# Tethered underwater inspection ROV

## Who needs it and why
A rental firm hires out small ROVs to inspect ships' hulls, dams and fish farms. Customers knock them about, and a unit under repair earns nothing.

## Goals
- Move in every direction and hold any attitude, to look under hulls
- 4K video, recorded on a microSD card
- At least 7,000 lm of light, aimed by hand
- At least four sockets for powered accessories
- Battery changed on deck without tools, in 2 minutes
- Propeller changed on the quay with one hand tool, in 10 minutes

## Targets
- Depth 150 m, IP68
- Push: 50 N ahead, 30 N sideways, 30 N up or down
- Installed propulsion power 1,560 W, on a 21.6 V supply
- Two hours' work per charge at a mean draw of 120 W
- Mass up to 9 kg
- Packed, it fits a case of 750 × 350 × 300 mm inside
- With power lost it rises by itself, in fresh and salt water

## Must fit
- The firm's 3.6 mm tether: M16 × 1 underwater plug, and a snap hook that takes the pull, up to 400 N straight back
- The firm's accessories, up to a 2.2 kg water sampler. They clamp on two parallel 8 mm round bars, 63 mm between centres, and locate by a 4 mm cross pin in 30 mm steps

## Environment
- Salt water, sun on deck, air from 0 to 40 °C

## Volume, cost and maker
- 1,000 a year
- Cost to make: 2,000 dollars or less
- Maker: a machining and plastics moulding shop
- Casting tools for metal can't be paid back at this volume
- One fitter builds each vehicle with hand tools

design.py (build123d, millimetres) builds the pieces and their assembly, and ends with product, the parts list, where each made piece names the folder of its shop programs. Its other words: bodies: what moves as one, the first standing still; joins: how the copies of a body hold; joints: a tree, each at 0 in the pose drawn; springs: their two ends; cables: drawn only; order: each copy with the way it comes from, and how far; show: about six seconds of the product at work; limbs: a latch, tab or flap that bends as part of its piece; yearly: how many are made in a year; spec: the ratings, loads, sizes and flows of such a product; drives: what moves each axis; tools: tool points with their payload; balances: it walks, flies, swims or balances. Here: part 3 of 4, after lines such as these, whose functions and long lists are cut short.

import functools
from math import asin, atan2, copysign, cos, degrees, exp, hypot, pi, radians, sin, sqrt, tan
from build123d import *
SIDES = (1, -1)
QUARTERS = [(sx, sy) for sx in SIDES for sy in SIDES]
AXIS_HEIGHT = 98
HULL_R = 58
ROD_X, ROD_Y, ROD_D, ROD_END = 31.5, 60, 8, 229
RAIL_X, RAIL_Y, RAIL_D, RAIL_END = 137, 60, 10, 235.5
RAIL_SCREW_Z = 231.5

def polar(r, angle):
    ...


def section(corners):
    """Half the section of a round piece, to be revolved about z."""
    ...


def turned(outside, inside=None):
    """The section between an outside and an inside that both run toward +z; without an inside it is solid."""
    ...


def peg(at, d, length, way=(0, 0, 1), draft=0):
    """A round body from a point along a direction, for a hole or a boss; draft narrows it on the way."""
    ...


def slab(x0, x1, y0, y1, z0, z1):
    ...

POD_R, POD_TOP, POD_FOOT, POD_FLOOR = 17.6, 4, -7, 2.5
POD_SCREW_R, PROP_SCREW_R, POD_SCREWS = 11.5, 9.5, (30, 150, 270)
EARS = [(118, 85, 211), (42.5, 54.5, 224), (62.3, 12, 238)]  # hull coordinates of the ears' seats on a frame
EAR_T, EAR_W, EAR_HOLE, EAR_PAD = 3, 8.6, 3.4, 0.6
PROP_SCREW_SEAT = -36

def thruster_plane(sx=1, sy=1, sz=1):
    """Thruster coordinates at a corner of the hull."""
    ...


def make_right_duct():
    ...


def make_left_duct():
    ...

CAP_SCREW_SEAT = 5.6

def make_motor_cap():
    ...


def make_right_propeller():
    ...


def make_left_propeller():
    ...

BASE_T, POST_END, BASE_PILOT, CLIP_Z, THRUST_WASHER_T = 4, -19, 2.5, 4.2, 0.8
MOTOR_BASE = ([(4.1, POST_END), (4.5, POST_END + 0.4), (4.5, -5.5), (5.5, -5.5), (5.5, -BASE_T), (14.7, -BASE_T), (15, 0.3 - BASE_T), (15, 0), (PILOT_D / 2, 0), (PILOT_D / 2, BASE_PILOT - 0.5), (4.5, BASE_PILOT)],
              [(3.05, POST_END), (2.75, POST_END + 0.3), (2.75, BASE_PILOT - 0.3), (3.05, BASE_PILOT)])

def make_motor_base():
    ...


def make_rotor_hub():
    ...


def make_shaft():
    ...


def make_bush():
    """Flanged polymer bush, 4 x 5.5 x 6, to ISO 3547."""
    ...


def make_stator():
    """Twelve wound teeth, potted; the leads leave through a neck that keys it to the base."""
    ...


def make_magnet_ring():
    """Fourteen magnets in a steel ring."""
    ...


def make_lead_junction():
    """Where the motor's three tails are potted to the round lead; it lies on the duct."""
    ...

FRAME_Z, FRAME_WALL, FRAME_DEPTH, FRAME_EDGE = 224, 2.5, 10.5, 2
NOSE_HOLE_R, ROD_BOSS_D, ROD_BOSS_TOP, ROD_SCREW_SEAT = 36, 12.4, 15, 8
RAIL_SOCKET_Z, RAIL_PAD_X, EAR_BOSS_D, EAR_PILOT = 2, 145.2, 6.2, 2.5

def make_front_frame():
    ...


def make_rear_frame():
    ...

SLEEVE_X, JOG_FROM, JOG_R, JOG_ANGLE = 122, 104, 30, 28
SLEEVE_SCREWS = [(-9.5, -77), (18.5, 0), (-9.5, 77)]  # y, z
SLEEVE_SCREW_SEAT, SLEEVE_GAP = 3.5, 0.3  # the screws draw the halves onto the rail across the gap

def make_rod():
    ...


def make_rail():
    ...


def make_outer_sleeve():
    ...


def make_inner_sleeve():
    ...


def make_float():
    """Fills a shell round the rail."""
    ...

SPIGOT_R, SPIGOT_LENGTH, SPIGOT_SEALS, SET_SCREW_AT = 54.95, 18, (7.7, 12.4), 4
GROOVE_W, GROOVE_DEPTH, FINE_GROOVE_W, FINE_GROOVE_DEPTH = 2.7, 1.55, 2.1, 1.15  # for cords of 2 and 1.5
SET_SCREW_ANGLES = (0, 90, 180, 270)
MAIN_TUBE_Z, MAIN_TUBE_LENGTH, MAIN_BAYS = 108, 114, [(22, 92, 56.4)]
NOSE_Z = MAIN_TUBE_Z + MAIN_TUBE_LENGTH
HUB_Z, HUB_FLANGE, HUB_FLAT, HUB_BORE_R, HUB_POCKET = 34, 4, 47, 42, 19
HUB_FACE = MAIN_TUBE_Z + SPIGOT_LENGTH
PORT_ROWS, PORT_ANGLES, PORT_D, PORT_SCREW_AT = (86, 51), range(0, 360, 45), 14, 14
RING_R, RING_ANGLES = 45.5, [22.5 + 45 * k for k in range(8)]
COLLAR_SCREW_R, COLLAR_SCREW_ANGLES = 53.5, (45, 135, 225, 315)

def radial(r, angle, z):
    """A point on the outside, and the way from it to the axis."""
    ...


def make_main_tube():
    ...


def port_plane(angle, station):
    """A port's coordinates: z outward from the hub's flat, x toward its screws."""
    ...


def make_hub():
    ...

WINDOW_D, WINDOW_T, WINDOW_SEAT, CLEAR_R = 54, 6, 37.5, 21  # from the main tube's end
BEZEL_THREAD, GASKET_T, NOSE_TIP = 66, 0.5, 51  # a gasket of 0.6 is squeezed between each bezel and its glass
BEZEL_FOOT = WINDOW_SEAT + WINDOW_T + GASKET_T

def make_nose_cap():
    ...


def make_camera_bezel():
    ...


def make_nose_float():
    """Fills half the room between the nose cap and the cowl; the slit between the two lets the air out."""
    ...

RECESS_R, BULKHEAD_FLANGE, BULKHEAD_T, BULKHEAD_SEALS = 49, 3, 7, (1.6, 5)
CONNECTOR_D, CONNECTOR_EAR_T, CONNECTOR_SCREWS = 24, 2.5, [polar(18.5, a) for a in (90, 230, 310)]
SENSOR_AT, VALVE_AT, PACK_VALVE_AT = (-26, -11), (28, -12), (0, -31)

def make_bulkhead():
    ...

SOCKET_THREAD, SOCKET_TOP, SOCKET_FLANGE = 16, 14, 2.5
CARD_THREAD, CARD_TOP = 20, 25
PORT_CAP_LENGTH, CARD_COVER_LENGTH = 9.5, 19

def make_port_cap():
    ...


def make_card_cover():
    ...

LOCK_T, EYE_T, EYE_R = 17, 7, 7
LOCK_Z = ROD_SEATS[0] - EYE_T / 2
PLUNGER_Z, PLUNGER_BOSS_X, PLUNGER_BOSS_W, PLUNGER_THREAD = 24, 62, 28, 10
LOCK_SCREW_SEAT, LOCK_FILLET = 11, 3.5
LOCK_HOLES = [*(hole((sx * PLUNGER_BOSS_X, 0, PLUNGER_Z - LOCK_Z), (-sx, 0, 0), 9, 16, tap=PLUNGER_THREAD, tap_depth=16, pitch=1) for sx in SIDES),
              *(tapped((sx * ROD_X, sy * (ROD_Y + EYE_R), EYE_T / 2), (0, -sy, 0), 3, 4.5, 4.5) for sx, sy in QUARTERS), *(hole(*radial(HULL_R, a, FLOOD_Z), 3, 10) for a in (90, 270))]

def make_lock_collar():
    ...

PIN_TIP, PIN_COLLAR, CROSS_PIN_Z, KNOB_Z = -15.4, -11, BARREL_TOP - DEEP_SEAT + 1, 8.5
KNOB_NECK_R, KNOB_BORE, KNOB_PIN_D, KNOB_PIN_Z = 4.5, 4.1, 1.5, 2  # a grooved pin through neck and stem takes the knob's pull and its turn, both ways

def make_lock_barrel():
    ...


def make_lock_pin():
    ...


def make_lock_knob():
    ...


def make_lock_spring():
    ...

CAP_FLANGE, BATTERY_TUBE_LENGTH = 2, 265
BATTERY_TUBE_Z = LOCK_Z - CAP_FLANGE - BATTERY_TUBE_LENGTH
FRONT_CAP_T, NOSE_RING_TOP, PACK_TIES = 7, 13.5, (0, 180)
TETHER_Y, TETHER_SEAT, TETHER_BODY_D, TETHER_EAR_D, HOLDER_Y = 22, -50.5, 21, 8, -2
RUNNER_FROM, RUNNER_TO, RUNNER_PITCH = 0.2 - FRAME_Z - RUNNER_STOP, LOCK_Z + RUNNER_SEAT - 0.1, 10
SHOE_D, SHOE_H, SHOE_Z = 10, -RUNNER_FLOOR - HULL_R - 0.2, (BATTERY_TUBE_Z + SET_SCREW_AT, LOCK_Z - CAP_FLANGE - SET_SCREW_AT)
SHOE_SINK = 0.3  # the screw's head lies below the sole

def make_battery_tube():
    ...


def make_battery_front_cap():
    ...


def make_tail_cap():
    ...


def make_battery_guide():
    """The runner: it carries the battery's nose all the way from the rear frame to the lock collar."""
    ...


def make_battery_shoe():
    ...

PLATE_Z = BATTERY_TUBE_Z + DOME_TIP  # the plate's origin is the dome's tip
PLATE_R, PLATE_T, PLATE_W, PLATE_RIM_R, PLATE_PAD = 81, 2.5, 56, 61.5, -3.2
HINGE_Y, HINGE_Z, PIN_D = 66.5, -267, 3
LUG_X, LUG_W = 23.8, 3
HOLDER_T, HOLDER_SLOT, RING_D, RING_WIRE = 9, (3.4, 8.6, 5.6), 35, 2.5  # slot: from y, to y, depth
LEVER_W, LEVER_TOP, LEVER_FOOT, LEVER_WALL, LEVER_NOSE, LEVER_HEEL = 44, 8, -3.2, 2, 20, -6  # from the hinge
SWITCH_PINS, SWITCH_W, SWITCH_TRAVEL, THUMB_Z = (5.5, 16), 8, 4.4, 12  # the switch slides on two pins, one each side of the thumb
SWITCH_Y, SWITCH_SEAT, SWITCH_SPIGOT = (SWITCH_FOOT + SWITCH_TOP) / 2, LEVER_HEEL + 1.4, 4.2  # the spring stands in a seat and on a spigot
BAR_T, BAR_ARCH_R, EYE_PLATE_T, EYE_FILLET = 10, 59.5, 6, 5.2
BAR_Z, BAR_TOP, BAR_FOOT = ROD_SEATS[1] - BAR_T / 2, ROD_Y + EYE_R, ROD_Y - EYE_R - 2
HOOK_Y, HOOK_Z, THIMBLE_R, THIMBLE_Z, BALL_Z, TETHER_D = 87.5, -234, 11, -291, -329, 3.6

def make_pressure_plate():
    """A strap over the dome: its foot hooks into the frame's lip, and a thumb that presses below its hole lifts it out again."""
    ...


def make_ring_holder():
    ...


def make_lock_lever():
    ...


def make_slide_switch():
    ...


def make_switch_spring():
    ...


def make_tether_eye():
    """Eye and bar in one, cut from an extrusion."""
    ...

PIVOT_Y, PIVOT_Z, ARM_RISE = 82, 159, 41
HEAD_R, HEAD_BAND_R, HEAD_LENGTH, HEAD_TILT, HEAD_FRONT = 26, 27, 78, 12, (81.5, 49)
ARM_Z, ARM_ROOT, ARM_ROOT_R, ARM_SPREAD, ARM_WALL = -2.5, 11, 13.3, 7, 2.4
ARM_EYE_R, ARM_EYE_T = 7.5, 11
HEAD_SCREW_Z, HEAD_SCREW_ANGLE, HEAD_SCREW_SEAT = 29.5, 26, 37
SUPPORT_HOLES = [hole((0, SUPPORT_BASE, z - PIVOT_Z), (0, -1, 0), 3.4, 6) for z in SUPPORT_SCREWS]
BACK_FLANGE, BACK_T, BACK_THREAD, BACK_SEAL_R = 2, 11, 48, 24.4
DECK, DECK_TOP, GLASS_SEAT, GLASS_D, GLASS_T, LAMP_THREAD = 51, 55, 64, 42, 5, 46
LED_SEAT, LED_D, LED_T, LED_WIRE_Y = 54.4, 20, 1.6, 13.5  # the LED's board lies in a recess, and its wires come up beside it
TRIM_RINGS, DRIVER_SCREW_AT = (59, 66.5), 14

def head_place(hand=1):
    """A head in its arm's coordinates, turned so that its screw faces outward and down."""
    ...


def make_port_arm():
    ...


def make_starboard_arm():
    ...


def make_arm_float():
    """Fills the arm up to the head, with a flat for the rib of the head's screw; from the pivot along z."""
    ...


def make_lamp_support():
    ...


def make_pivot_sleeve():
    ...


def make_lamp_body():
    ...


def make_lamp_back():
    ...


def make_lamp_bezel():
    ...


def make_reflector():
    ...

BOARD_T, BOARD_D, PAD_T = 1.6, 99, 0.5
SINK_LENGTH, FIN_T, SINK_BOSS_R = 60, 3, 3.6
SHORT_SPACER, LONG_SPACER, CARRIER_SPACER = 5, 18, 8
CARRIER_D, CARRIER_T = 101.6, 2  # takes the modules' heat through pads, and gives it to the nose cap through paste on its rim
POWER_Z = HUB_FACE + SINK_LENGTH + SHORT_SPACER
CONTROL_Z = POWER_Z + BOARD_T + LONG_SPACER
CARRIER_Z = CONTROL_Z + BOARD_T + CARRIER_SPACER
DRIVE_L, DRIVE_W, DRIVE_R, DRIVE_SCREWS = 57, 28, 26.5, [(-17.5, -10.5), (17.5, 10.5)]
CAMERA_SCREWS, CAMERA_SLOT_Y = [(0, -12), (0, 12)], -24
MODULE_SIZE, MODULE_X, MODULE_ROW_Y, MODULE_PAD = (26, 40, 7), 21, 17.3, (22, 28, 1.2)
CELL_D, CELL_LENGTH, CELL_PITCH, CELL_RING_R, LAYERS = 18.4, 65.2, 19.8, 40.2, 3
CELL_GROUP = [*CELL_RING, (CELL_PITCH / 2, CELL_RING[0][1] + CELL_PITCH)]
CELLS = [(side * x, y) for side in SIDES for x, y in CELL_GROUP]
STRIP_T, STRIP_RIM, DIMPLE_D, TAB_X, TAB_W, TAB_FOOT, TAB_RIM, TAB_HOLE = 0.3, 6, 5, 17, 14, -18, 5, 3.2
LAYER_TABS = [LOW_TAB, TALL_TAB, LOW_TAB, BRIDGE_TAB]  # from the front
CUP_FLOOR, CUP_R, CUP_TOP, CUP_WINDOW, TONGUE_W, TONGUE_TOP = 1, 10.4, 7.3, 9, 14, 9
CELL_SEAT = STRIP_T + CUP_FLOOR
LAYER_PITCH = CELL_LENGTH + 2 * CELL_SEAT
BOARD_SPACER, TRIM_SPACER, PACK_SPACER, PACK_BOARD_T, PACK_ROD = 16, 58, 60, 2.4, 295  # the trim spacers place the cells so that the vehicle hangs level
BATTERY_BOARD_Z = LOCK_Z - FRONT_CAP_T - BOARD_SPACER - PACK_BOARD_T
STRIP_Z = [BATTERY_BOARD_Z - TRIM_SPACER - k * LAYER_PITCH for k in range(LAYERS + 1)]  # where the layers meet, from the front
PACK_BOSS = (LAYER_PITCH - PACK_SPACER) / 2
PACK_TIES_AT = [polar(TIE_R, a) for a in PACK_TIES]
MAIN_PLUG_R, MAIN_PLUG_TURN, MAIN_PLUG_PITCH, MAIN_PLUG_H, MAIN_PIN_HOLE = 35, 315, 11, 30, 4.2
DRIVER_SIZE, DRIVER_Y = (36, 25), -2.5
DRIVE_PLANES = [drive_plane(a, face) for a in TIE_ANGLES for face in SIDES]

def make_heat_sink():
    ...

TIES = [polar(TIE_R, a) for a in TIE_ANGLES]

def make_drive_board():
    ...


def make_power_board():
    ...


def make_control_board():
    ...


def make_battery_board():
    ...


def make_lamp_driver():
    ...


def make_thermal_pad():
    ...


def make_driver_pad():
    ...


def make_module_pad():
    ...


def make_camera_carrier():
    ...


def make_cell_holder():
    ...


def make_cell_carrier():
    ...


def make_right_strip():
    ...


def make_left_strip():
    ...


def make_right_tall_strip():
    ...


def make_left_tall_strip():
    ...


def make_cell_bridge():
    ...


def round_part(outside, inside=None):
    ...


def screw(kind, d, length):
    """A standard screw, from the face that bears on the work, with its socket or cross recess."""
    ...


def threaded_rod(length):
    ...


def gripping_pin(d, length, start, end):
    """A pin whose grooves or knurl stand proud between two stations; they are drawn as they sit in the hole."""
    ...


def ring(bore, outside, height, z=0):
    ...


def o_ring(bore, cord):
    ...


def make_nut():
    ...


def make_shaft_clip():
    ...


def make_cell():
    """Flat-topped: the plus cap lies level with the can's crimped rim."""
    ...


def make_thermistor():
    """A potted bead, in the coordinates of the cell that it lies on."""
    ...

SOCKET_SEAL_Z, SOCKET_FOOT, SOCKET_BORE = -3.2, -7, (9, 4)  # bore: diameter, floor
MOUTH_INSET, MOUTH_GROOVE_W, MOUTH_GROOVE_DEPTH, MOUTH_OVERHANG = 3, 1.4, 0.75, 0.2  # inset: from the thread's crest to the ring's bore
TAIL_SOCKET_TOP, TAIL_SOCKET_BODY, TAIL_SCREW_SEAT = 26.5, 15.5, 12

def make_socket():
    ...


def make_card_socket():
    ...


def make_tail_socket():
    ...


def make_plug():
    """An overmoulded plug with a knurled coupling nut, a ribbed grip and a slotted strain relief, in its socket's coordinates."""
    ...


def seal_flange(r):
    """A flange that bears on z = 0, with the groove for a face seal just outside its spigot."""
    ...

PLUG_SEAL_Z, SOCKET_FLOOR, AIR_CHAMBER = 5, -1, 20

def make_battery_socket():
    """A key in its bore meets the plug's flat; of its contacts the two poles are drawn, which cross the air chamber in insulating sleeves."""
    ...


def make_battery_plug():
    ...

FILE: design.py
def make_relief_valve():
    """Lets gas out, and takes the vacuum hose of the leak test; water presses it shut."""
    with BuildPart() as part:
        revolve(turned([(4.4, -10), (5, -9.4), *seal_flange(5), (6.5, 3), (6.5, 7.5), (6, 8)], [(1.5, -10), (1.5, -4), (0, -4), (0, 8)]), Axis.Z)
        with BuildSketch(Plane.XY.offset(3)):
            RegularPolygon(7, 6, major_radius=False)
        extrude(amount=3.5)
    return part.part


def make_depth_sensor():
    return round_part([(4.4, -10), (5, -9.4), *seal_flange(5), (9, 7), (8.4, 7.6)], [(0, -10), (0, 5.5), (2, 5.5), (2, 7.6)])


def disc(d, t):
    return round_part([(d / 2 - 0.4, 0), (d / 2, 0.4), (d / 2, t - 0.4), (d / 2 - 0.4, t)])


LENS_TIP = NOSE_Z + WINDOW_SEAT - 1.2 - CARRIER_Z - CARRIER_T


def make_camera():
    with BuildPart() as part:
        with BuildSketch():
            RectangleRounded(32, 32, 3)
        extrude(amount=14)
        revolve(turned([(9, 14), (9, 24), (15, 25), (17, 30), (17, LENS_TIP - 5), (10.5, LENS_TIP - 3), (10.5, LENS_TIP - 0.5), (9, LENS_TIP - 0.5), (7, LENS_TIP - 2.5), (1, LENS_TIP, -11)]), Axis.Z)
        add([peg((x, y, 0), 2.5, 6) for x, y in CAMERA_SCREWS], mode=Mode.SUBTRACT)
    return part.part


def make_led():
    """A 7 mm power LED on its metal-core board, whose two pads lie near the rim."""
    with BuildPart() as part:
        Cylinder(LED_D / 2, LED_T, align=(Align.CENTER, Align.CENTER, Align.MIN))
        add(Rot(0, 0, 45) * slab(-4, 4, -4, 4, LED_T, LED_T + 0.9))
        revolve(section([(0, LED_T + 0.9), (3.2, LED_T + 0.9), (0, LED_T + 3.6, -3.3)]), Axis.Z)
    return part.part


STACK_AT, STACK_TURN, STACK_WAYS = (-29, 29), 135, 18
HEADER_WAYS, HEADER_PITCH, HEADER_H, HEADER_X, MOTOR_PLUG_X, MOTOR_PLUG = 8, 2.54, 2.5, 25, -24.5, (-38, -22, 13, 5.5)  # on a drive; plug: from, to, width, height
TAIL_PLUG_SIZE = (24, 9, 8)


def make_module():
    """A plug-on board under its screening can."""
    w, l, h = MODULE_SIZE
    with BuildPart() as part:
        add([slab(-w / 2, w / 2, -l / 2, l / 2, 2.5, 3.7), slab(2 - w / 2, w / 2 - 2, 5 - l / 2, l / 2 - 5, 3.7, h), *(slab(-10, 10, s * MODULE_ROW_Y - 2.5, s * MODULE_ROW_Y + 2.5, 0, 2.5) for s in SIDES)])
    return part.part


def make_stack_connector():
    """A socket strip with its mating header."""
    with BuildPart() as part:
        add([slab(-2, 2, -STACK_WAYS - 0.2, STACK_WAYS + 0.2, 0, 6.3), slab(-2, 2, -STACK_WAYS, STACK_WAYS, LONG_SPACER - 2, LONG_SPACER)])
        with GridLocations(2, 2, 2, STACK_WAYS):
            Box(0.5, 0.5, LONG_SPACER, align=(Align.CENTER, Align.CENTER, Align.MIN))
    return part.part


def header_strip(start, end):
    return slab(start, end, -HEADER_WAYS * HEADER_PITCH / 2, HEADER_WAYS * HEADER_PITCH / 2, 0, HEADER_H)


def make_drive_header():
    """Lies on a drive's front edge, in its coordinates."""
    with BuildPart() as part:
        add(header_strip(HEADER_X + 2, HEADER_X + 4.5))
        with GridLocations(0, HEADER_PITCH, 1, HEADER_WAYS):
            add(slab(HEADER_X - 1.5, HEADER_X + 2, -0.32, 0.32, 0, 0.64))
            add(slab(HEADER_X + 4.5, HEADER_X + 8.5, -0.32, 0.32, 0.93, 1.57))
    return part.part


def make_drive_socket():
    """Stands on the power board's rear face, in the drive's coordinates."""
    board = SINK_LENGTH / 2 + SHORT_SPACER
    with BuildPart() as part:
        add(header_strip(board - 5, board))
        with GridLocations(0, HEADER_PITCH, 1, HEADER_WAYS):
            add(slab(board - 5, board - 1, -0.35, 0.35, 0.9, 1.6), mode=Mode.SUBTRACT)
    return part.part


def keyed_plug(length, width, height):
    """A plug in its socket, along z; two cut corners key it."""
    with BuildPart() as part:
        with BuildSketch() as sketch:
            Rectangle(width, height)
            chamfer(sketch.vertices().group_by(Axis.X)[-1], height / 4)
        extrude(amount=length)
    return part.part


KNOB_STUD = 16


def make_wing_knob():
    with BuildPart() as part:
        revolve(turned([(2, -KNOB_STUD), (2.5, 0.5 - KNOB_STUD), (2.5, 0), (5, 0), (5, 18), (3.5, 20)]), Axis.Z)
        with BuildSketch(Plane.XZ) as wings:
            Polygon((-4, 8), (4, 8), (11, 17), (11, 24), (7, 24), (3, 19), (-3, 19), (-7, 24), (-11, 24), (-11, 17), align=None)
            fillet(wings.vertices().filter_by_position(Axis.Y, 16, 27).filter_by(lambda v: abs(v.X) > 5), 2)
        extrude(amount=1.6, both=True)
    return part.part


HOOK_WIRE, HOOK_LENGTH = 5, HOOK_Z - THIMBLE_Z - THIMBLE_R + 6


def pear(big, small, span):
    """The centre line of a loop with a wide end about the origin and a narrow one toward -x."""
    lean_in = degrees(atan2(big - small, sqrt(span**2 - (big - small) ** 2)))
    a, b = polar(big, 90 + lean_in), (polar(small, 90 + lean_in)[0] - span, polar(small, 90 + lean_in)[1])
    low = lambda p: (p[0], -p[1])
    return Wire([Edge.make_three_point_arc(a, (big, 0), low(a)), Edge.make_line(low(a), low(b)), Edge.make_three_point_arc(low(b), (-span - small, 0), b), Edge.make_line(b, a)])


def make_snap_hook():
    """A pear-shaped hook with a screw gate, from the middle of its wide end."""
    line = Pos(-12.5, 0) * pear(12.5, 7, HOOK_LENGTH - 19.5)
    with BuildPart() as part:
        with BuildSketch(Plane(line @ 0, z_dir=line % 0)):
            Circle(HOOK_WIRE / 2)
        sweep(path=line)
        gate = line.edges().filter_by(GeomType.LINE)[0]
        add(peg(gate @ 0.3, 7.5, 12, gate % 0.5))
    return part.part


BALL_R = 10.5
THIMBLE_TIP = (THIMBLE_Z - BALL_Z - BALL_R, 2.2)  # where the two runs of tether meet the ball


def make_thimble():
    """A wire-rope thimble about the centre of its eye; the tether lies round it."""
    span, tip = THIMBLE_TIP
    inset = TETHER_D / 2 + 0.1
    with BuildPart() as part:
        extrude(Face(pear(THIMBLE_R - inset, tip - inset, span)), amount=1.6, both=True)
        for side in SIDES:
            extrude(Pos(0, 0, 2 * side) * Face(pear(THIMBLE_R, tip, span)), amount=0.4, both=True)
        extrude(Face(pear(THIMBLE_R - inset - 0.8, 0.6, span - 5)), amount=5, both=True, mode=Mode.SUBTRACT)
        add(Pos(BALL_Z - THIMBLE_Z, 0, 0) * Solid.make_sphere(BALL_R), mode=Mode.SUBTRACT)
    return part.part


def make_tether_ball():
    """A two-part clamp ball for both runs of the tether."""
    with BuildPart() as part:
        Sphere(BALL_R)
        with BuildSketch(Plane.XY.offset(-12)):
            SlotOverall(2 * THIMBLE_TIP[1] + TETHER_D + 0.1, TETHER_D + 0.1, rotation=90)
        extrude(amount=24, mode=Mode.SUBTRACT)
        add([peg((s * 6, 0, 0), 6, 6, (s, 0, 0)) for s in SIDES], mode=Mode.SUBTRACT)
        add(peg((-0.2, 0, 0), 2 * BALL_R + 1, 0.4, (1, 0, 0)) - peg((-0.2, 0, 0), 2 * BALL_R - 0.8, 0.4, (1, 0, 0)), mode=Mode.SUBTRACT)
    return part.part


# ---------------------------------------------------------------- places

HULL = Pos(0, 0, AXIS_HEIGHT) * Rot(90, 0, 0)
AFT = Rot(0, 180, 0)
CORNERS = [(sx, sy, sz) for hand in SIDES for sz in SIDES for sy in SIDES for sx in [hand * sy * sz]]  # right-hand thrusters first
THRUSTERS = [HULL * thruster_plane(*corner).location for corner in CORNERS]
MOTOR_PLACES = [place * Pos(0, 0, POD_FOOT) for place in THRUSTERS]
HANDS = [sx * sy * sz for sx, sy, sz in CORNERS]
MOTOR_PORTS = [(round(degrees(atan2(sy, sx))) % 360, PORT_ROWS[sz < 0]) for sx, sy, sz in CORNERS]
LAMP_PORTS = [(0, PORT_ROWS[1]), (180, PORT_ROWS[1])]
SPARE_PORTS = [(0, PORT_ROWS[0]), (180, PORT_ROWS[0]), (270, PORT_ROWS[0]), (90, PORT_ROWS[1]), (270, PORT_ROWS[1])]
CARD_PORT = (90, PORT_ROWS[0])
PIVOTS = [HULL * Pos(side * RAIL_X, PIVOT_Y, PIVOT_Z) for side in SIDES]
ARMS = [pivot * Rot(0, 0, side * (ARM_RISE - 90)) for pivot, side in zip(PIVOTS, SIDES)]
LAMPS = [arm * head_place(side) for arm, side in zip(ARMS, SIDES)]
SOCKETS = [*(HULL * port_plane(*port).location for port in MOTOR_PORTS + LAMP_PORTS + SPARE_PORTS), *(lamp * AFT for lamp in LAMPS)]
CARD_SOCKET = HULL * port_plane(*CARD_PORT).location
TAIL_SOCKET = HULL * Pos(0, TETHER_Y, BATTERY_TUBE_Z + TETHER_SEAT) * AFT
TAIL_PLUG = TAIL_SOCKET * Pos(0, 0, TAIL_SOCKET_TOP - SOCKET_TOP)
PLUGS = [*SOCKETS[:10], *SOCKETS[15:], TAIL_PLUG]
PLUNGERS = [HULL * Plane((side * PLUNGER_BOSS_X, 0, PLUNGER_Z), x_dir=(0, 1, 0), z_dir=(side, 0, 0)).location for side in SIDES]
RAILS = [(HULL * Pos(sx * RAIL_X, sy * RAIL_Y) * Rot(0, 0, 90 - 90 * sx)) for sx, sy in QUARTERS]
LEVER = HULL * Pos(0, HINGE_Y, HINGE_Z)
HOLDER = HULL * Pos(0, HOLDER_Y, PLATE_Z + PLATE_PAD - HOLDER_T)
RING_PIVOT = HOLDER * Pos(0, (HOLDER_SLOT[0] + HOLDER_SLOT[1]) / 2 + 0.4, HOLDER_T - HOLDER_SLOT[2] / 2 - 0.5)
BULKHEAD_REAR = HUB_Z - BULKHEAD_FLANGE
SPIGOTS = [(MAIN_TUBE_Z, 1), (NOSE_Z, -1), (LOCK_Z - CAP_FLANGE, -1), (BATTERY_TUBE_Z, 1)]  # the tube's end, the way into it
CELL_PLACES = [HULL * Pos(x, y, z - LAYER_PITCH / 2) * Rot(90 + copysign(90, x), 0, 0) * Pos(0, 0, -CELL_LENGTH / 2) for z in STRIP_Z[:-1] for x, y in CELLS]
LAYER_FRONTS, LAYER_REARS = [HULL * Pos(0, 0, z) * AFT for z in STRIP_Z[:-1]], [HULL * Pos(0, 0, z) for z in STRIP_Z[1:]]
LOW_STRIPS, TALL_STRIPS = [LAYER_FRONTS[0], LAYER_REARS[1], LAYER_FRONTS[2]], [LAYER_REARS[0], LAYER_FRONTS[1]]
TABS = [HULL * Pos(side * x, y, z) for (x, y, _), z in zip(LAYER_TABS[1:-1], STRIP_Z[1:-1]) for side in SIDES]
TAIL_PLUG_AT = (0, TONGUE_TOP - 0.5 - TAIL_PLUG_SIZE[1] / 2, STRIP_Z[-1] + CELL_SEAT + TAIL_PLUG_SIZE[2] / 2)
PACK_BOARD = HULL * Plane((0, 0, BATTERY_BOARD_Z + PACK_BOARD_T), x_dir=(0, 1, 0), z_dir=(0, 0, -1)).location
THERMISTOR_AT = (*CELL_GROUP[-1], (STRIP_Z[0] + STRIP_Z[-1]) / 2)
DRIVER_Z = DECK - PAD_T
DRIVE_TOPS = [HULL * plane.location * Pos(0, 0, BOARD_T) for plane in DRIVE_PLANES]


def on(z, x=0, y=0):
    return HULL * Pos(x, y, z)


def facing(point, way):
    """A place in the hull whose z points a given way."""
    return HULL * Plane(point, z_dir=way).location


def sleeve_place(sx, sy, outward):
    return HULL * Plane((sx * SLEEVE_X, sy * RAIL_Y, 0), x_dir=(sx * outward, 0, 0), z_dir=(0, 0, sx * sy * outward)).location


SET_SCREWS = [facing(radial(HULL_R, a, z + way * SET_SCREW_AT)[0], (*polar(1, a), 0)) for k, (z, way) in enumerate(SPIGOTS) for a in SET_SCREW_ANGLES if k < 2 or a != 270]
ROD_SET_SCREWS = [*(facing((sx * ROD_X, sy * (ROD_Y + EYE_R), LOCK_Z + EYE_T / 2), (0, sy, 0)) for sx, sy in QUARTERS), *(facing((sx * ROD_X, BAR_TOP, BAR_Z + BAR_T / 2), (0, 1, 0)) for sx in SIDES)]
CONNECTORS = [on(BULKHEAD_REAR) * AFT, on(LOCK_Z)]
VALVES = [on(BULKHEAD_REAR, *VALVE_AT) * AFT, on(LOCK_Z, *PACK_VALVE_AT)]
SHOES = [facing((0, -HULL_R, z), (0, -1, 0)) for z in SHOE_Z]
FACE_SEAL, MOUTH_SEAL = 0.75 - FINE_GROOVE_DEPTH, 0.5 - MOUTH_GROOVE_DEPTH  # centre of a cord of 1.5, and of 1, from the face in whose groove it lies

if __name__ == "__main__":
    duct_r, duct_l, propeller_r, propeller_l, motor_cap = make_right_duct(), make_left_duct(), make_right_propeller(), make_left_propeller(), make_motor_cap()
    motor_base, rotor_hub, shaft, bush, stator, magnet_ring = make_motor_base(), make_rotor_hub(), make_shaft(), make_bush(), make_stator(), make_magnet_ring()
    shaft_clip, junction, rod, rail, outer_sleeve, inner_sleeve = make_shaft_clip(), make_lead_junction(), make_rod(), make_rail(), make_outer_sleeve(), make_inner_sleeve()
    socket, plug, port_cap, nut, cell, cell_holder = make_socket(), make_plug(), make_port_cap(), make_nut(), make_cell(), make_cell_holder()
    cell_carrier, right_strip, left_strip, shoe, valve, nose_float = make_cell_carrier(), make_right_strip(), make_left_strip(), make_battery_shoe(), make_relief_valve(), make_nose_float()
    right_tall_strip, left_tall_strip = make_right_tall_strip(), make_left_tall_strip()
    barrel, lock_pin, lock_knob, lock_spring = make_lock_barrel(), make_lock_pin(), make_lock_knob(), make_lock_spring()
    drive_board, thermal_pad, driver_pad, module_pad, module = make_drive_board(), make_thermal_pad(), make_driver_pad(), make_module_pad(), make_module()
    drive_header, drive_socket, motor_connector = make_drive_header(), make_drive_socket(), keyed_plug(MOTOR_PLUG[1] - MOTOR_PLUG[0], *MOTOR_PLUG[2:])
    support, wing_knob, lamp_body, lamp_back, lamp_bezel = make_lamp_support(), make_wing_knob(), make_lamp_body(), make_lamp_back(), make_lamp_bezel()
    reflector, led, lamp_driver, lamp_glass = make_reflector(), make_led(), make_lamp_driver(), disc(GLASS_D, GLASS_T)
    sleeve_float, arm_float, thrust_washer = make_float(), make_arm_float(), ring(4.3, 9, THRUST_WASHER_T)
    pod_screw, prop_screw, ear_screw, sleeve_screw = screw("ISO4762", 2.5, 16), screw("ISO4762", 2.5, 8), screw("TAPPING", 2.9, 9.5), screw("TAPPING", 2.2, 9.5)
    frame_screw, small_screw, set_screw, short_set_screw = screw("ISO7380", 4, 12), screw("ISO7380", 2.5, 6), screw("ISO4026", 2.5, 5), screw("ISO4026", 3, 4)
    ring_screw, cap_screw, guide_screw, support_screw, head_screw = screw("ISO10642", 2.5, 8), screw("ISO4762", 3, 10), screw("ISO10642", 2.5, 10), screw("ISO7380", 3, 12), screw("ISO7380", 4, 16)
    driver_screw, drive_screw, gland_seal = screw("ISO4762", 3, 6), screw("ISO7380", 2.5, 5), o_ring(12, 1.5)
    tube_seal, bulkhead_seal, socket_seal, connector_seal, mouth_seal = o_ring(106, 2), o_ring(81, 1.5), o_ring(11, 1.5), o_ring(26, 1.5), o_ring(SOCKET_THREAD - 2 * MOUTH_INSET, 1)
    back_seal, glass_seal, trim_ring = o_ring(46, 1.5), o_ring(42, 1.5), o_ring(51.5, 1.5)
    tie_rod, pack_rod, pivot_sleeve = threaded_rod(110), threaded_rod(PACK_ROD), make_pivot_sleeve()
    cross_pin, knob_pin, hinge_pin, switch_pin = gripping_pin(2, 12, 4, 8), gripping_pin(KNOB_PIN_D, 8, 2.5, 5.5), gripping_pin(PIN_D, 20, 0.4, 2.8), gripping_pin(PIN_D, LEVER_W, 0.4, 2.8)
    washer, wave_washer, lamp_gasket = ring(5.3, 10, 1), ring(5.3, 10, 0.5), ring(GLASS_D - 6, GLASS_D - 1, GASKET_T + 0.1)
    spacer = {length: ring(3.2, 6, length) for length in (SHORT_SPACER, LONG_SPACER, CARRIER_SPACER, BOARD_SPACER, TRIM_SPACER, PACK_SPACER)}
    assembly = Compound(children=[
        on(HUB_Z) * make_hub(),  # Hub-1
        on(MAIN_TUBE_Z) * make_main_tube(),  # Main tube-1
        on(NOSE_Z) * make_nose_cap(),  # Nose cap-1
        on(NOSE_Z + WINDOW_SEAT) * disc(WINDOW_D, WINDOW_T),  # Camera window-1
        on(NOSE_Z + WINDOW_SEAT + 1.2 + FINE_GROOVE_W / 2) * o_ring(WINDOW_D, 1.5),  # Window seal-1
        on(NOSE_Z + WINDOW_SEAT + WINDOW_T) * ring(WINDOW_D - 10, WINDOW_D - 1, GASKET_T + 0.1),  # Window gasket-1
        on(NOSE_Z + BEZEL_FOOT) * make_camera_bezel(),  # Camera bezel-1
        *[on(NOSE_Z) * Rot(0, 0, turn) * nose_float for turn in (0, 180)],  # Nose float
        *[on(z + way * (at + GROOVE_W / 2)) * tube_seal for z, way in SPIGOTS for at in SPIGOT_SEALS],  # Tube seal
        *[place * set_screw for place in SET_SCREWS],  # Tube set screw
        on(HUB_Z) * make_bulkhead(),  # Bulkhead-1
        *[on(HUB_Z + z + FINE_GROOVE_W / 2) * bulkhead_seal for z in BULKHEAD_SEALS],  # Bulkhead seal
        *[on(BULKHEAD_REAR, *polar(RING_R, a)) * AFT * ring_screw for a in RING_ANGLES],  # Bulkhead screw
        CONNECTORS[0] * make_battery_socket(),  # Battery socket-1
        CONNECTORS[1] * make_battery_plug(),  # Battery plug-1
        *[place * Pos(0, 0, -FACE_SEAL) * connector_seal for place in CONNECTORS],  # Connector seal
        *[place * Pos(*at, CONNECTOR_EAR_T) * small_screw for place in CONNECTORS for at in CONNECTOR_SCREWS],  # Connector screw
        on(LOCK_Z + PLUG_SEAL_Z + FINE_GROOVE_W / 2) * o_ring(15, 1.5),  # Battery plug seal-1
        on(BULKHEAD_REAR, *SENSOR_AT) * AFT * make_depth_sensor(),  # Depth sensor-1
        on(BULKHEAD_REAR + FACE_SEAL, *SENSOR_AT) * gland_seal,  # Sensor seal-1
        *[place * valve for place in VALVES],  # Relief valve
        *[place * Pos(0, 0, -FACE_SEAL) * gland_seal for place in VALVES],  # Valve seal
        *[place * socket for place in SOCKETS],  # Socket
        CARD_SOCKET * make_card_socket(),  # Card socket-1
        *[place * Pos(0, 0, SOCKET_SEAL_Z) * socket_seal for place in [*SOCKETS, CARD_SOCKET, TAIL_SOCKET]],  # Socket seal
        *[place * Pos(s * PORT_SCREW_AT, 0, SOCKET_FLANGE) * small_screw for place in [*SOCKETS, CARD_SOCKET] for s in SIDES],  # Socket screw
        *[place * Pos(0, 0, SOCKET_TOP + MOUTH_SEAL) * mouth_seal for place in [*SOCKETS, TAIL_PLUG]],  # Mouth seal
        CARD_SOCKET * Pos(0, 0, CARD_TOP + MOUTH_SEAL) * o_ring(CARD_THREAD - 2 * MOUTH_INSET, 1),  # Card seal-1
        *[place * plug for place in PLUGS],  # Plug
        *[place * Pos(0, 0, SOCKET_TOP - PORT_CAP_LENGTH) * port_cap for place in SOCKETS[10:15]],  # Port cap
        CARD_SOCKET * Pos(0, 0, CARD_TOP - CARD_COVER_LENGTH) * make_card_cover(),  # Card cover-1
        on(HUB_FACE) * make_heat_sink(),  # Heat sink-1
        *[HULL * plane.location * Pos(0, 0, -PAD_T) * thermal_pad for plane in DRIVE_PLANES],  # Thermal pad
        *[HULL * plane.location * drive_board for plane in DRIVE_PLANES],  # Drive board
        *[top * Pos(x, y) * drive_screw for top in DRIVE_TOPS for x, y in DRIVE_SCREWS],  # Drive screw
        *[top * Pos(MOTOR_PLUG[0], 0, MOTOR_PLUG[3] / 2) * Plane.YZ.location * motor_connector for top in DRIVE_TOPS],  # Motor connector
        *[top * drive_header for top in DRIVE_TOPS],  # Drive header
        *[top * drive_socket for top in DRIVE_TOPS],  # Drive socket
        *[on(HUB_FACE - 8, *tie) * Pos(0, 0, 110) * tie_rod for tie in TIES],  # Tie rod
        *[on(POWER_Z - SHORT_SPACER, *tie) * spacer[SHORT_SPACER] for tie in TIES],  # Short spacer
        *[on(POWER_Z + BOARD_T, *tie) * spacer[LONG_SPACER] for tie in TIES],  # Long spacer
        *[on(CONTROL_Z + BOARD_T, *tie) * spacer[CARRIER_SPACER] for tie in TIES],  # Carrier spacer
        on(POWER_Z) * make_power_board(),  # Power board-1
        on(POWER_Z - MAIN_PLUG_H, *polar(MAIN_PLUG_R, MAIN_PLUG_TURN)) * Rot(0, 0, MAIN_PLUG_TURN + 180) * keyed_plug(MAIN_PLUG_H, 21, 10),  # Main connector-1
        on(POWER_Z + BOARD_T, *STACK_AT) * Rot(0, 0, STACK_TURN) * make_stack_connector(),  # Stack connector-1
        on(CONTROL_Z) * make_control_board(),  # Control board-1
        on(CONTROL_Z + BOARD_T, MODULE_X) * module,  # Video encoder-1
        on(CONTROL_Z + BOARD_T, -MODULE_X) * module,  # Tether modem-1
        *[on(CONTROL_Z + BOARD_T + MODULE_SIZE[2], s * MODULE_X) * module_pad for s in SIDES],  # Module pad
        on(CARRIER_Z) * make_camera_carrier(),  # Camera carrier-1
        on(CARRIER_Z + CARRIER_T) * make_camera(),  # Camera-1
        *[on(CARRIER_Z, *at) * AFT * small_screw for at in CAMERA_SCREWS],  # Camera screw
        *[place * nut for place in [*(on(CARRIER_Z + CARRIER_T, *tie) for tie in TIES), *(on(STRIP_Z[-1], *tie) * AFT for tie in PACK_TIES_AT), *(tab * Pos(0, 0, STRIP_T) for tab in TABS)]],  # Nut
        on(LOCK_Z) * make_lock_collar(),  # Lock collar-1

        *[on(LOCK_Z + LOCK_SCREW_SEAT, *polar(COLLAR_SCREW_R, a)) * AFT * cap_screw for a in COLLAR_SCREW_ANGLES],  # Collar screw
        *[place * barrel for place in PLUNGERS],  # Lock barrel
        *[place * lock_pin for place in PLUNGERS],  # Lock pin
        *[place * Pos(0, 0, PIN_COLLAR) * lock_spring for place in PLUNGERS],  # Lock spring
        *[place * Pos(-6, 0, CROSS_PIN_Z) * Rot(0, 90, 0) * cross_pin for place in PLUNGERS],  # Cross pin
        *[place * Pos(0, 0, KNOB_Z) * lock_knob for place in PLUNGERS],  # Lock knob
        *[place * Pos(-4, 0, KNOB_Z + KNOB_PIN_Z) * Rot(0, 90, 0) * knob_pin for place in PLUNGERS],  # Knob pin
        on(FRAME_Z) * make_front_frame(),  # Front frame-1
        on(-FRAME_Z) * AFT * make_rear_frame(),  # Rear frame-1
        *[on(0, sx * ROD_X, sy * ROD_Y) * Rot(0, 0, 90 - 90 * sy) * rod for sx, sy in QUARTERS],  # Rod
        *[place * short_set_screw for place in ROD_SET_SCREWS],  # Rod set screw
        *[facing((sx * ROD_X, sy * ROD_Y, sz * (FRAME_Z + ROD_SCREW_SEAT)), (0, 0, sz)) * frame_screw for sz in SIDES for sx, sy in QUARTERS],  # Rod screw
        *[place * rail for place in RAILS],  # Rail
        *[facing((sx * RAIL_PAD_X, sy * RAIL_Y, sz * RAIL_SCREW_Z), (sx, 0, 0)) * frame_screw for sz in SIDES for sx, sy in QUARTERS],  # Rail screw
        *[sleeve_place(sx, sy, 1) * outer_sleeve for sx, sy in QUARTERS],  # Outer sleeve
        *[sleeve_place(sx, sy, -1) * inner_sleeve for sx, sy in QUARTERS],  # Inner sleeve
        *[sleeve_place(sx, sy, outward) * sleeve_float for sx, sy in QUARTERS for outward in SIDES],  # Float
        *[sleeve_place(sx, sy, -1) * Pos(SLEEVE_SCREW_SEAT, y, z) * Rot(0, 90, 0) * sleeve_screw for sx, sy in QUARTERS for y, z in SLEEVE_SCREWS],  # Sleeve screw
        *[place * duct_r for place in THRUSTERS[:4]],  # Right duct
        *[place * duct_l for place in THRUSTERS[4:]],  # Left duct
        *[facing((sx * x, sy * y, sz * (z - EAR_T)), (0, 0, -sz)) * ear_screw for sx, sy, sz in CORNERS for x, y, z in EARS],  # Ear screw
        *[place * motor_cap for place in THRUSTERS],  # Motor cap
        *[place * Pos(*polar(POD_SCREW_R, a), CAP_SCREW_SEAT) * pod_screw for place in THRUSTERS for a in POD_SCREWS],  # Pod screw
        *[place * motor_base for place in MOTOR_PLACES],  # Motor base
        *[place * seat * bush for place in MOTOR_PLACES for seat in (Pos(0, 0, MOTOR_BASE[1][-1][1]), Pos(0, 0, MOTOR_BASE[1][0][1]) * AFT)],  # Bush
        *[place * stator for place in MOTOR_PLACES],  # Stator
        *[place * junction for place in THRUSTERS],  # Lead junction
        *[place * rotor_hub for place in MOTOR_PLACES],  # Rotor hub
        *[place * magnet_ring for place in MOTOR_PLACES],  # Magnet ring
        *[place * shaft for place in MOTOR_PLACES],  # Shaft
        *[place * Pos(0, 0, CLIP_Z - THRUST_WASHER_T) * thrust_washer for place in MOTOR_PLACES],  # Thrust washer
        *[place * Pos(0, 0, CLIP_Z + 0.05) * shaft_clip for place in MOTOR_PLACES],  # Shaft clip
        *[place * propeller_r for place in THRUSTERS[:4]],  # Right propeller
        *[place * propeller_l for place in THRUSTERS[4:]],  # Left propeller
        *[place * Pos(*polar(PROP_SCREW_R, a), PROP_SCREW_SEAT) * AFT * prop_screw for place in THRUSTERS for a in POD_SCREWS],  # Propeller screw
        *[pivot * support for pivot in PIVOTS],  # Lamp support
        *[pivot * pivot_sleeve for pivot in PIVOTS],  # Pivot sleeve
        *[pivot * Pos(h["at"]) * Rot(-90, 0, 0) * support_screw for pivot in PIVOTS for h in SUPPORT_HOLES],  # Support screw
        *[pivot * Pos(0, 0, -ARM_EYE_T) * AFT * washer for pivot in PIVOTS],  # Knob washer
        *[pivot * Pos(0, 0, -ARM_EYE_T - 1) * AFT * wave_washer for pivot in PIVOTS],  # Spring washer
        *[pivot * Pos(0, 0, -ARM_EYE_T - 1.5) * AFT * Rot(0, 0, side * 65) * wing_knob for pivot, side in zip(PIVOTS, SIDES)],  # Wing knob
        ARMS[0] * make_port_arm(),  # Port arm-1
        ARMS[1] * make_starboard_arm(),  # Starboard arm-1
        *[arm * Pos(0, 0, ARM_Z) * Rot(-90, 0, 0) * Rot(0, 0, 90 - 90 * side) * arm_float for arm, side in zip(ARMS, SIDES)],  # Arm float
        *[lamp * lamp_body for lamp in LAMPS],  # Lamp body
        *[lamp * Pos(0, -HEAD_SCREW_SEAT, HEAD_SCREW_Z) * Rot(90, 0, 0) * head_screw for lamp in LAMPS],  # Head screw
        *[lamp * Pos(0, 0, z) * trim_ring for lamp in LAMPS for z in TRIM_RINGS],  # Trim ring
        *[lamp * lamp_back for lamp in LAMPS],  # Lamp back
        *[lamp * Pos(0, 0, 3.1 + FINE_GROOVE_W / 2) * back_seal for lamp in LAMPS],  # Back seal
        *[lamp * Pos(0, DRIVER_Y, DRIVER_Z) * driver_pad for lamp in LAMPS],  # Driver pad
        *[lamp * Pos(0, DRIVER_Y, DRIVER_Z) * AFT * lamp_driver for lamp in LAMPS],  # Lamp driver
        *[lamp * Pos(s * DRIVER_SCREW_AT, 0, DRIVER_Z - BOARD_T) * AFT * driver_screw for lamp in LAMPS for s in SIDES],  # Driver screw
        *[lamp * Pos(0, 0, LED_SEAT) * led for lamp in LAMPS],  # LED
        *[lamp * reflector for lamp in LAMPS],  # Reflector
        *[lamp * Pos(0, 0, GLASS_SEAT) * lamp_glass for lamp in LAMPS],  # Lamp window
        *[lamp * Pos(0, 0, GLASS_SEAT + 1 + FINE_GROOVE_W / 2) * glass_seal for lamp in LAMPS],  # Lamp window seal
        *[lamp * Pos(0, 0, GLASS_SEAT + GLASS_T) * lamp_gasket for lamp in LAMPS],  # Lamp gasket
        *[lamp * Pos(0, 0, GLASS_SEAT + GLASS_T + GASKET_T) * Rot(0, 0, side * (90 - ARM_RISE - HEAD_SCREW_ANGLE)) * lamp_bezel for lamp, side in zip(LAMPS, SIDES)],  # Lamp bezel
        on(LOCK_Z) * make_battery_front_cap(),  # Battery front cap-1
        on(BATTERY_TUBE_Z) * make_battery_tube(),  # Battery tube-1
        on(BATTERY_TUBE_Z) * make_tail_cap(),  # Tail cap-1
        on(RUNNER_FROM) * make_battery_guide(),  # Battery guide-1
        *[place * shoe for place in SHOES],  # Battery shoe
        *[place * Pos(0, 0, SHOE_H - SHOE_SINK) * guide_screw for place in SHOES],  # Guide screw
        *[on(LOCK_Z - FRONT_CAP_T + 5.5, *tie) * pack_rod for tie in PACK_TIES_AT],  # Pack rod
        PACK_BOARD * make_battery_board(),  # Battery board-1
        *[on(BATTERY_BOARD_Z + PACK_BOARD_T, *tie) * spacer[BOARD_SPACER] for tie in PACK_TIES_AT],  # Board spacer
        *[on(STRIP_Z[0], *tie) * spacer[TRIM_SPACER] for tie in PACK_TIES_AT],  # Trim spacer
        *[on(z + PACK_BOSS, *tie) * spacer[PACK_SPACER] for z in STRIP_Z[1:] for tie in PACK_TIES_AT],  # Pack spacer
        *[place * cell_carrier for place in LAYER_FRONTS],  # Cell carrier
        *[place * cell_holder for place in LAYER_REARS],  # Cell holder
        *[place * cell for place in CELL_PLACES],  # Cell
        *[place * right_strip for place in LOW_STRIPS],  # Right strip
        *[place * left_strip for place in LOW_STRIPS],  # Left strip
        *[place * right_tall_strip for place in TALL_STRIPS],  # Right tall strip
        *[place * left_tall_strip for place in TALL_STRIPS],  # Left tall strip
        LAYER_REARS[-1] * make_cell_bridge(),  # Cell bridge-1
        *[tab * Pos(0, 0, -STRIP_T) * AFT * driver_screw for tab in TABS],  # Tab screw
        HULL * Pos(TAIL_PLUG_AT) * Plane.YZ.offset(-TAIL_PLUG_SIZE[0] / 2).location * keyed_plug(*TAIL_PLUG_SIZE),  # Tail connector-1
        HULL * Pos(THERMISTOR_AT) * make_thermistor(),  # Thermistor-1
        TAIL_SOCKET * make_tail_socket(),  # Tether socket-1
        *[TAIL_SOCKET * Pos(s * PORT_SCREW_AT, 0, TAIL_SCREW_SEAT) * pod_screw for s in SIDES],  # Tether screw
        on(PLATE_Z) * make_pressure_plate(),  # Pressure plate-1
        HOLDER * make_ring_holder(),  # Ring holder-1
        HOLDER * AFT * screw("ISO10642", 4, 20),  # Holder screw-1
        RING_PIVOT * Pos(0, -RING_D / 2) * o_ring(RING_D - RING_WIRE, RING_WIRE),  # Pull ring-1
        LEVER * make_lock_lever(),  # Lock lever-1
        *[LEVER * Pos(side * (LUG_X + LUG_W / 2), 0, 0) * Rot(0, -90 * side, 0) * hinge_pin for side in SIDES],  # Hinge pin
        *[LEVER * Pos(LEVER_W / 2, 0, z) * Rot(0, -90, 0) * switch_pin for z in SWITCH_PINS],  # Switch pin
        LEVER * make_slide_switch(),  # Slide switch-1
        LEVER * Pos(0, SWITCH_Y, SWITCH_SEAT) * make_switch_spring(),  # Switch spring-1
        on(BAR_Z) * make_tether_eye(),  # Tether eye-1
        HULL * Plane((0, HOOK_Y, HOOK_Z), x_dir=(0, 0, 1), z_dir=(0, 1, 0)).location * make_snap_hook(),  # Snap hook-1
        on(THIMBLE_Z, 0, HOOK_Y) * Rot(0, -90, 0) * make_thimble(),  # Thimble-1
        on(BALL_Z, 0, HOOK_Y) * make_tether_ball(),  # Tether ball-1
    ])


# ---------------------------------------------------------------- the product


def spot(place, *point):
    return [round(v, 3) for v in (place * Pos(*(point or (0, 0, 0)))).position]


def way(place, *direction):
    return [round(v, 6) for v in (place * Pos(*direction)).position - place.position]


def named(piece, *numbers):
    return [f"{piece}-{n}" for n in numbers]


def count(piece, last, first=1):
    return named(piece, *range(first, last + 1))


def share(piece, k, each):
    """The copies that go with the k-th of several like units."""
    return count(piece, each * k, each * (k - 1) + 1)


def handed(piece, k):
    return f"Right {piece}-{k}" if k <= 4 else f"Left {piece}-{k - 4}"


def made(name, material, finish, **more):
    return {name: {"folder": name.lower().replace(" ", "_"), "material": material, "finish": finish, **more}}


def bought(what, finish, *names, **more):
    return {name: {"bought": what, "finish": finish, **more} for name in names}


def thread(male, d, pitch, start, end, at=(0, 0)):
    return {"male": male, "d": d, "pitch": pitch, "from": [*at, start], "to": [*at, end]}


ALU, STAINLESS, NYLON, POM = "aluminium 6061-T6", "stainless steel 316", "PA6-GF30", "acetal (POM)"
PP, ASA = "PP-GF30", "ASA"  # both are light, bear sunlight, and do not swell in water
ANODISED, BLACK, GREY, ORANGE, STEEL = "#1c1c1e anodised", "#1c1c1e plastic", "#a2a6ab plastic", "#e8661e plastic", "stainless steel"
MOTOR = "frameless brushless outrunner motor 2510, potted stator and 14-pole rotor, 24 V 195 W, 250 rpm/V"
PIECES = {}
for entry in [
    made("Hub", ALU, ANODISED, threads=[thread(False, 3, 0.5, HUB_FACE - HUB_Z, HUB_FACE - HUB_Z - 9, tie) for tie in TIES]), made("Main tube", ALU, ANODISED), made("Battery tube", ALU, ANODISED), made("Bulkhead", ALU, ANODISED),
    made("Nose cap", ALU, ANODISED, threads=[thread(False, BEZEL_THREAD, 1, NOSE_TIP, 45)]),
    made("Camera bezel", ALU, "#55585c anodised", threads=[thread(True, BEZEL_THREAD, 1, 0, 7)]),
    made("Port cap", ALU, ANODISED, threads=[thread(False, SOCKET_THREAD, 1, 0, PORT_CAP_LENGTH - 2.5)]),
    made("Card cover", ALU, ANODISED, threads=[thread(False, CARD_THREAD, 1, 0, CARD_COVER_LENGTH - 2.5)]),
    made("Heat sink", "aluminium 6063-T6", "aluminium"), *(made(name, "silicone", "#7fa7c9 plastic") for name in ("Thermal pad", "Driver pad", "Module pad")), made("Camera carrier", "aluminium 5052-H32", ANODISED),
    *(made(name, "FR4", "green") for name in ("Drive board", "Power board", "Control board", "Battery board", "Lamp driver")),
    made("Lock collar", ALU, ANODISED, threads=[{"male": False, "d": PLUNGER_THREAD, "pitch": 1, "from": list(h["at"]), "to": [h["along"][0] * -RECESS_R, *h["at"][1:]]} for h in LOCK_HOLES[:2]]),
    made("Lock barrel", ALU, ANODISED, threads=[thread(True, PLUNGER_THREAD, 1, -12, -2)]),
    made("Lock pin", STAINLESS, STEEL), made("Lock knob", ALU, ANODISED),
    made("Lock spring", "stainless steel 304", STEEL), made("Switch spring", "stainless steel 304", STEEL),
    made("Front frame", ASA, GREY), made("Rear frame", ASA, GREY), made("Outer sleeve", ASA, GREY), made("Inner sleeve", ASA, GREY),
    made("Rod", ALU, ANODISED), made("Rail", ALU, ANODISED),
    *(made(name, "foam", BLACK) for name in ("Float", "Arm float", "Nose float")),  # closed-cell rigid polyurethane of 290 kg/m3, the subsea grade for 200 m, sealed with a coat of paint
    made("Right duct", ASA, BLACK), made("Left duct", ASA, BLACK), made("Motor cap", PP, BLACK), made("Right propeller", PP, ORANGE), made("Left propeller", PP, ORANGE),
    made("Motor base", ALU, ANODISED), made("Rotor hub", ALU, ANODISED), made("Shaft", STAINLESS, STEEL),
    made("Pivot sleeve", STAINLESS, STEEL), made("Lamp support", NYLON, BLACK), made("Port arm", NYLON, BLACK), made("Starboard arm", NYLON, BLACK),
    made("Lamp body", ALU, ANODISED, threads=[thread(False, LAMP_THREAD, 1, HEAD_LENGTH - 1.2, 70.6), thread(False, BACK_THREAD, 1, 6.5, 12)]),
    made("Lamp back", ALU, ANODISED, threads=[thread(True, BACK_THREAD, 1, BACK_T + 0.7, 7.6)]),
    made("Lamp bezel", ALU, ANODISED, threads=[thread(True, LAMP_THREAD, 1, 0, 6.6)]), made("Reflector", ALU, "polished aluminium"),
    made("Battery front cap", ALU, ANODISED, threads=[thread(False, 3, 0.5, -FRONT_CAP_T, 6.5 - FRONT_CAP_T, tie) for tie in PACK_TIES_AT]), made("Tail cap", ALU, ANODISED), made("Battery guide", ALU, ANODISED),
    made("Battery shoe", POM, BLACK), *(made(name, "PC-ABS V0", BLACK) for name in ("Cell holder", "Cell carrier")),
    *(made(name, "copper", "copper") for name in ("Right strip", "Left strip", "Right tall strip", "Left tall strip", "Cell bridge")),
    made("Pressure plate", POM, BLACK), made("Ring holder", ALU, ANODISED), made("Lock lever", POM, BLACK), made("Slide switch", POM, BLACK),
    made("Tether eye", ALU, ANODISED),
    # Screws are A4-70, and those that go into metal come with a dry nylon patch: no liquid threadlocker comes near the plastics.
    # On plastics the driver stops at 0.6 N m for M4 (25 MPa under the head), 0.3 for M3 and 0.15 for M2.5
    bought("ISO4762 M2.5x16", STEEL, "Pod screw", "Tether screw"), bought("ISO4762 M2.5x8", STEEL, "Propeller screw"), bought("ISO4762 M3x10", STEEL, "Collar screw"),
    bought("ISO4762 M3x6", STEEL, "Driver screw", "Tab screw"), bought("ISO7380 M4x16", STEEL, "Head screw"), bought("ISO7380 M3x12", STEEL, "Support screw"),
    bought("ISO7380 M2.5x5", STEEL, "Drive screw"), bought("ISO7380 M2.5x6", STEEL, "Socket screw", "Camera screw", "Connector screw"), bought("ISO7380 M4x12", STEEL, "Rod screw", "Rail screw"),
    bought("ISO10642 M2.5x8", STEEL, "Bulkhead screw"), bought("ISO10642 M2.5x10", STEEL, "Guide screw"), bought("ISO10642 M4x20", STEEL, "Holder screw"),
    bought("ISO4026 M2.5x5", STEEL, "Tube set screw"), bought("ISO4026 M3x4", STEEL, "Rod set screw"),
    bought("TAPPING 2.9x9.5", STEEL, "Ear screw"), bought("TAPPING 2.2x9.5", STEEL, "Sleeve screw"),
    bought("ROD M3x110", STEEL, "Tie rod"), bought(f"ROD M3x{PACK_ROD}", STEEL, "Pack rod"), bought("ISO10511 M3", STEEL, "Nut"),
    bought("ISO7089 M5", STEEL, "Knob washer"), bought("DIN137 M5", STEEL, "Spring washer"), bought("DIN6799 3.2", STEEL, "Shaft clip"), bought("ISO7089 M4", STEEL, "Thrust washer"),
    bought("centre-grooved pin 2 x 12, A4", STEEL, "Cross pin", material=STAINLESS), bought("centre-grooved pin 1.5 x 8, A4", STEEL, "Knob pin", material=STAINLESS),
    bought("knurled hinge pin 3 x 20, A4", STEEL, "Hinge pin", material=STAINLESS),
    bought("knurled hinge pin 3 x 44, A4", STEEL, "Switch pin", material=STAINLESS), bought("NTC thermistor 10 k, potted, on two leads", BLACK, "Thermistor", material="resin", grams=0.2),
    bought("lithium-ion cell 18650, 3.6 V 3.5 Ah, 10 A, 18 A for seconds", "steel", "Cell", material="steel", grams=47),
    *(bought(f"ORING {size}", "black rubber", name) for name, size in {
        "Tube seal": "106x2", "Bulkhead seal": "81x1.5", "Window seal": "54x1.5", "Connector seal": "26x1.5", "Battery plug seal": "15x1.5", "Sensor seal": "12x1.5", "Valve seal": "12x1.5", "Socket seal": "11x1.5",
        "Mouth seal": "10x1", "Card seal": "14x1", "Back seal": "46x1.5", "Lamp window seal": "42x1.5"}.items()),
    bought("flat gasket 44 x 53 x 0.6", "black rubber", "Window gasket", material="NBR rubber", grams=0.5), bought("flat gasket 36 x 41 x 0.6", "black rubber", "Lamp gasket", material="NBR rubber", grams=0.2),
    bought("ORING 51.5x1.5", ORANGE, "Trim ring"),
    *(bought(f"round spacer 6 x 3.2 x {length}", "aluminium", name, material="aluminium", grams=round(0.055 * length, 1))
      for name, length in zip(("Short spacer", "Long spacer", "Carrier spacer", "Board spacer", "Trim spacer", "Pack spacer"), (SHORT_SPACER, LONG_SPACER, CARRIER_SPACER, BOARD_SPACER, TRIM_SPACER, PACK_SPACER))),
    bought("tempered glass disc 54 x 6", "clear", "Camera window", material="glass", grams=34), bought("tempered glass disc 42 x 5", "clear", "Lamp window", material="glass", grams=17),
    bought(MOTOR, "copper", "Stator", material="steel", grams=32),
    bought(MOTOR, "#2a2a2c paint", "Magnet ring", material="steel", grams=24),
    bought("flanged polymer plain bearing 4 x 5.5 x 6, for water", "#8b8f78 plastic", "Bush", material="acetal (POM)", grams=0.2),
    bought("potted three-core cable junction 10 A", BLACK, "Lead junction", material="TPU", grams=3),
    bought("underwater panel socket M16x1, 6 contacts, 30 V 10 A", ANODISED, "Socket", material="aluminium", grams=10, threads=[thread(True, SOCKET_THREAD, 1, SOCKET_TOP, 4.5)]),
    bought("underwater cable plug M16x1, keyed, 6 contacts, 30 V 10 A", BLACK, "Plug", material="TPU", grams=11, threads=[thread(False, SOCKET_THREAD, 1, 6, SOCKET_TOP)]),
    bought("sealed panel socket M20x1 with a USB reader for a microSD card", ANODISED, "Card socket", material="aluminium", grams=16, threads=[thread(True, CARD_THREAD, 1, CARD_TOP, 5.5)]),
    bought("underwater panel socket M16x1, raised, for tether and charging, 30 V 10 A", ANODISED, "Tether socket", material="aluminium", grams=22, threads=[thread(True, SOCKET_THREAD, 1, TAIL_SOCKET_TOP, TAIL_SOCKET_BODY + 1.5)]),
    bought("blind-mate flange socket 24 mm with air chamber, keyed, 2 x 80 A and 4 signals", BLACK, "Battery socket", material="PPS-GF40", grams=32),
    bought("blind-mate flange plug 24 mm, keyed, 2 x 80 A and 4 signals", BLACK, "Battery plug", material="PPS-GF40", grams=24),
    bought("underwater relief valve M10x1 with vacuum test port, opens at 0.5 bar", ANODISED, "Relief valve", material="aluminium", grams=6, threads=[thread(True, 10, 1, 0, -10)]),
    # The three kinds of inner connector are drawn with their plugs in
    bought("keyed power connector XT90, upright on the board, 2 poles, 45 A, 90 A for seconds", "#d9b21c plastic", "Main connector", material="PA6", grams=14),
    bought("keyed surface-mount motor connector, lying, 3 poles, 15 A", "#d9b21c plastic", "Motor connector", material="PA6", grams=2),
    bought("keyed in-line connector, 2 x 10 A and 2 signals", BLACK, "Tail connector", material="PA6", grams=3),
    bought("surface-mount pin header, lying, 8 contacts at 2.54 mm, 3 A", BLACK, "Drive header", material="PBT", grams=0.5),
    bought("socket strip, 8 contacts at 2.54 mm, 5 high, 3 A", BLACK, "Drive socket", material="PBT", grams=0.5),
    bought("depth and temperature sensor MS5837-30BA in an M10x1 housing, 3.3 V", "#b3261e paint", "Depth sensor", material="aluminium", grams=7, threads=[thread(True, 10, 1, 0, -10)]),
    bought("camera module 4K, 1/2.3 inch, 150 degree lens, 5 V 2 W", BLACK, "Camera", material="aluminium", grams=42, threads=[thread(False, 2.5, 0.45, 0, 6, at) for at in CAMERA_SCREWS]),
    bought("4K video encoder module with three-port Ethernet switch and USB host, 5 V 3 W", "aluminium", "Video encoder", material="FR4", grams=10),
    bought("board-to-board stacking connector, 2 x 18 contacts at 2 mm, 18 high, 3 A", BLACK, "Stack connector", material="PBT", grams=4),
    bought("two-wire HomePlug modem module, 3.3 V 2 W", "aluminium", "Tether modem", material="FR4", grams=9),
    bought("white power LED on a 20 mm metal-core board, 12 V 30 W, 4000 lm", "#d9d552 plastic", "LED", material="aluminium", grams=2),
    bought("wing knob M5x16 with stainless stud", BLACK, "Wing knob", material="PA6", grams=7, threads=[thread(True, 5, 0.8, 0, -KNOB_STUD)]),
    bought("welded ring 35 x 2.5, A4", STEEL, "Pull ring", material=STAINLESS, grams=4),
    bought("pear snap hook 5 mm with screw gate, A4", STEEL, "Snap hook", material=STAINLESS, grams=22),
    bought("wire-rope thimble for 4 mm, A4", STEEL, "Thimble", material=STAINLESS, grams=5),
    bought("two-part cable clamp ball 21 mm", BLACK, "Tether ball", material="PA6", grams=5),
]:
    PIECES.update(entry)

BACK, PORT = way(HULL, 0, 0, -1), way(HULL, 1, 0, 0)
MOTORS = list(enumerate(THRUSTERS, 1))
ROTOR_NAMES = [f"{'front' if sz > 0 else 'rear'} {'upper' if sy > 0 else 'lower'} {'port' if sx > 0 else 'starboard'} thruster" for sx, sy, sz in CORNERS]
PAIRS = [(1, "port", 1), (2, "starboard", -1)]
ARM_COPIES = ["Port arm-1", "Starboard arm-1"]
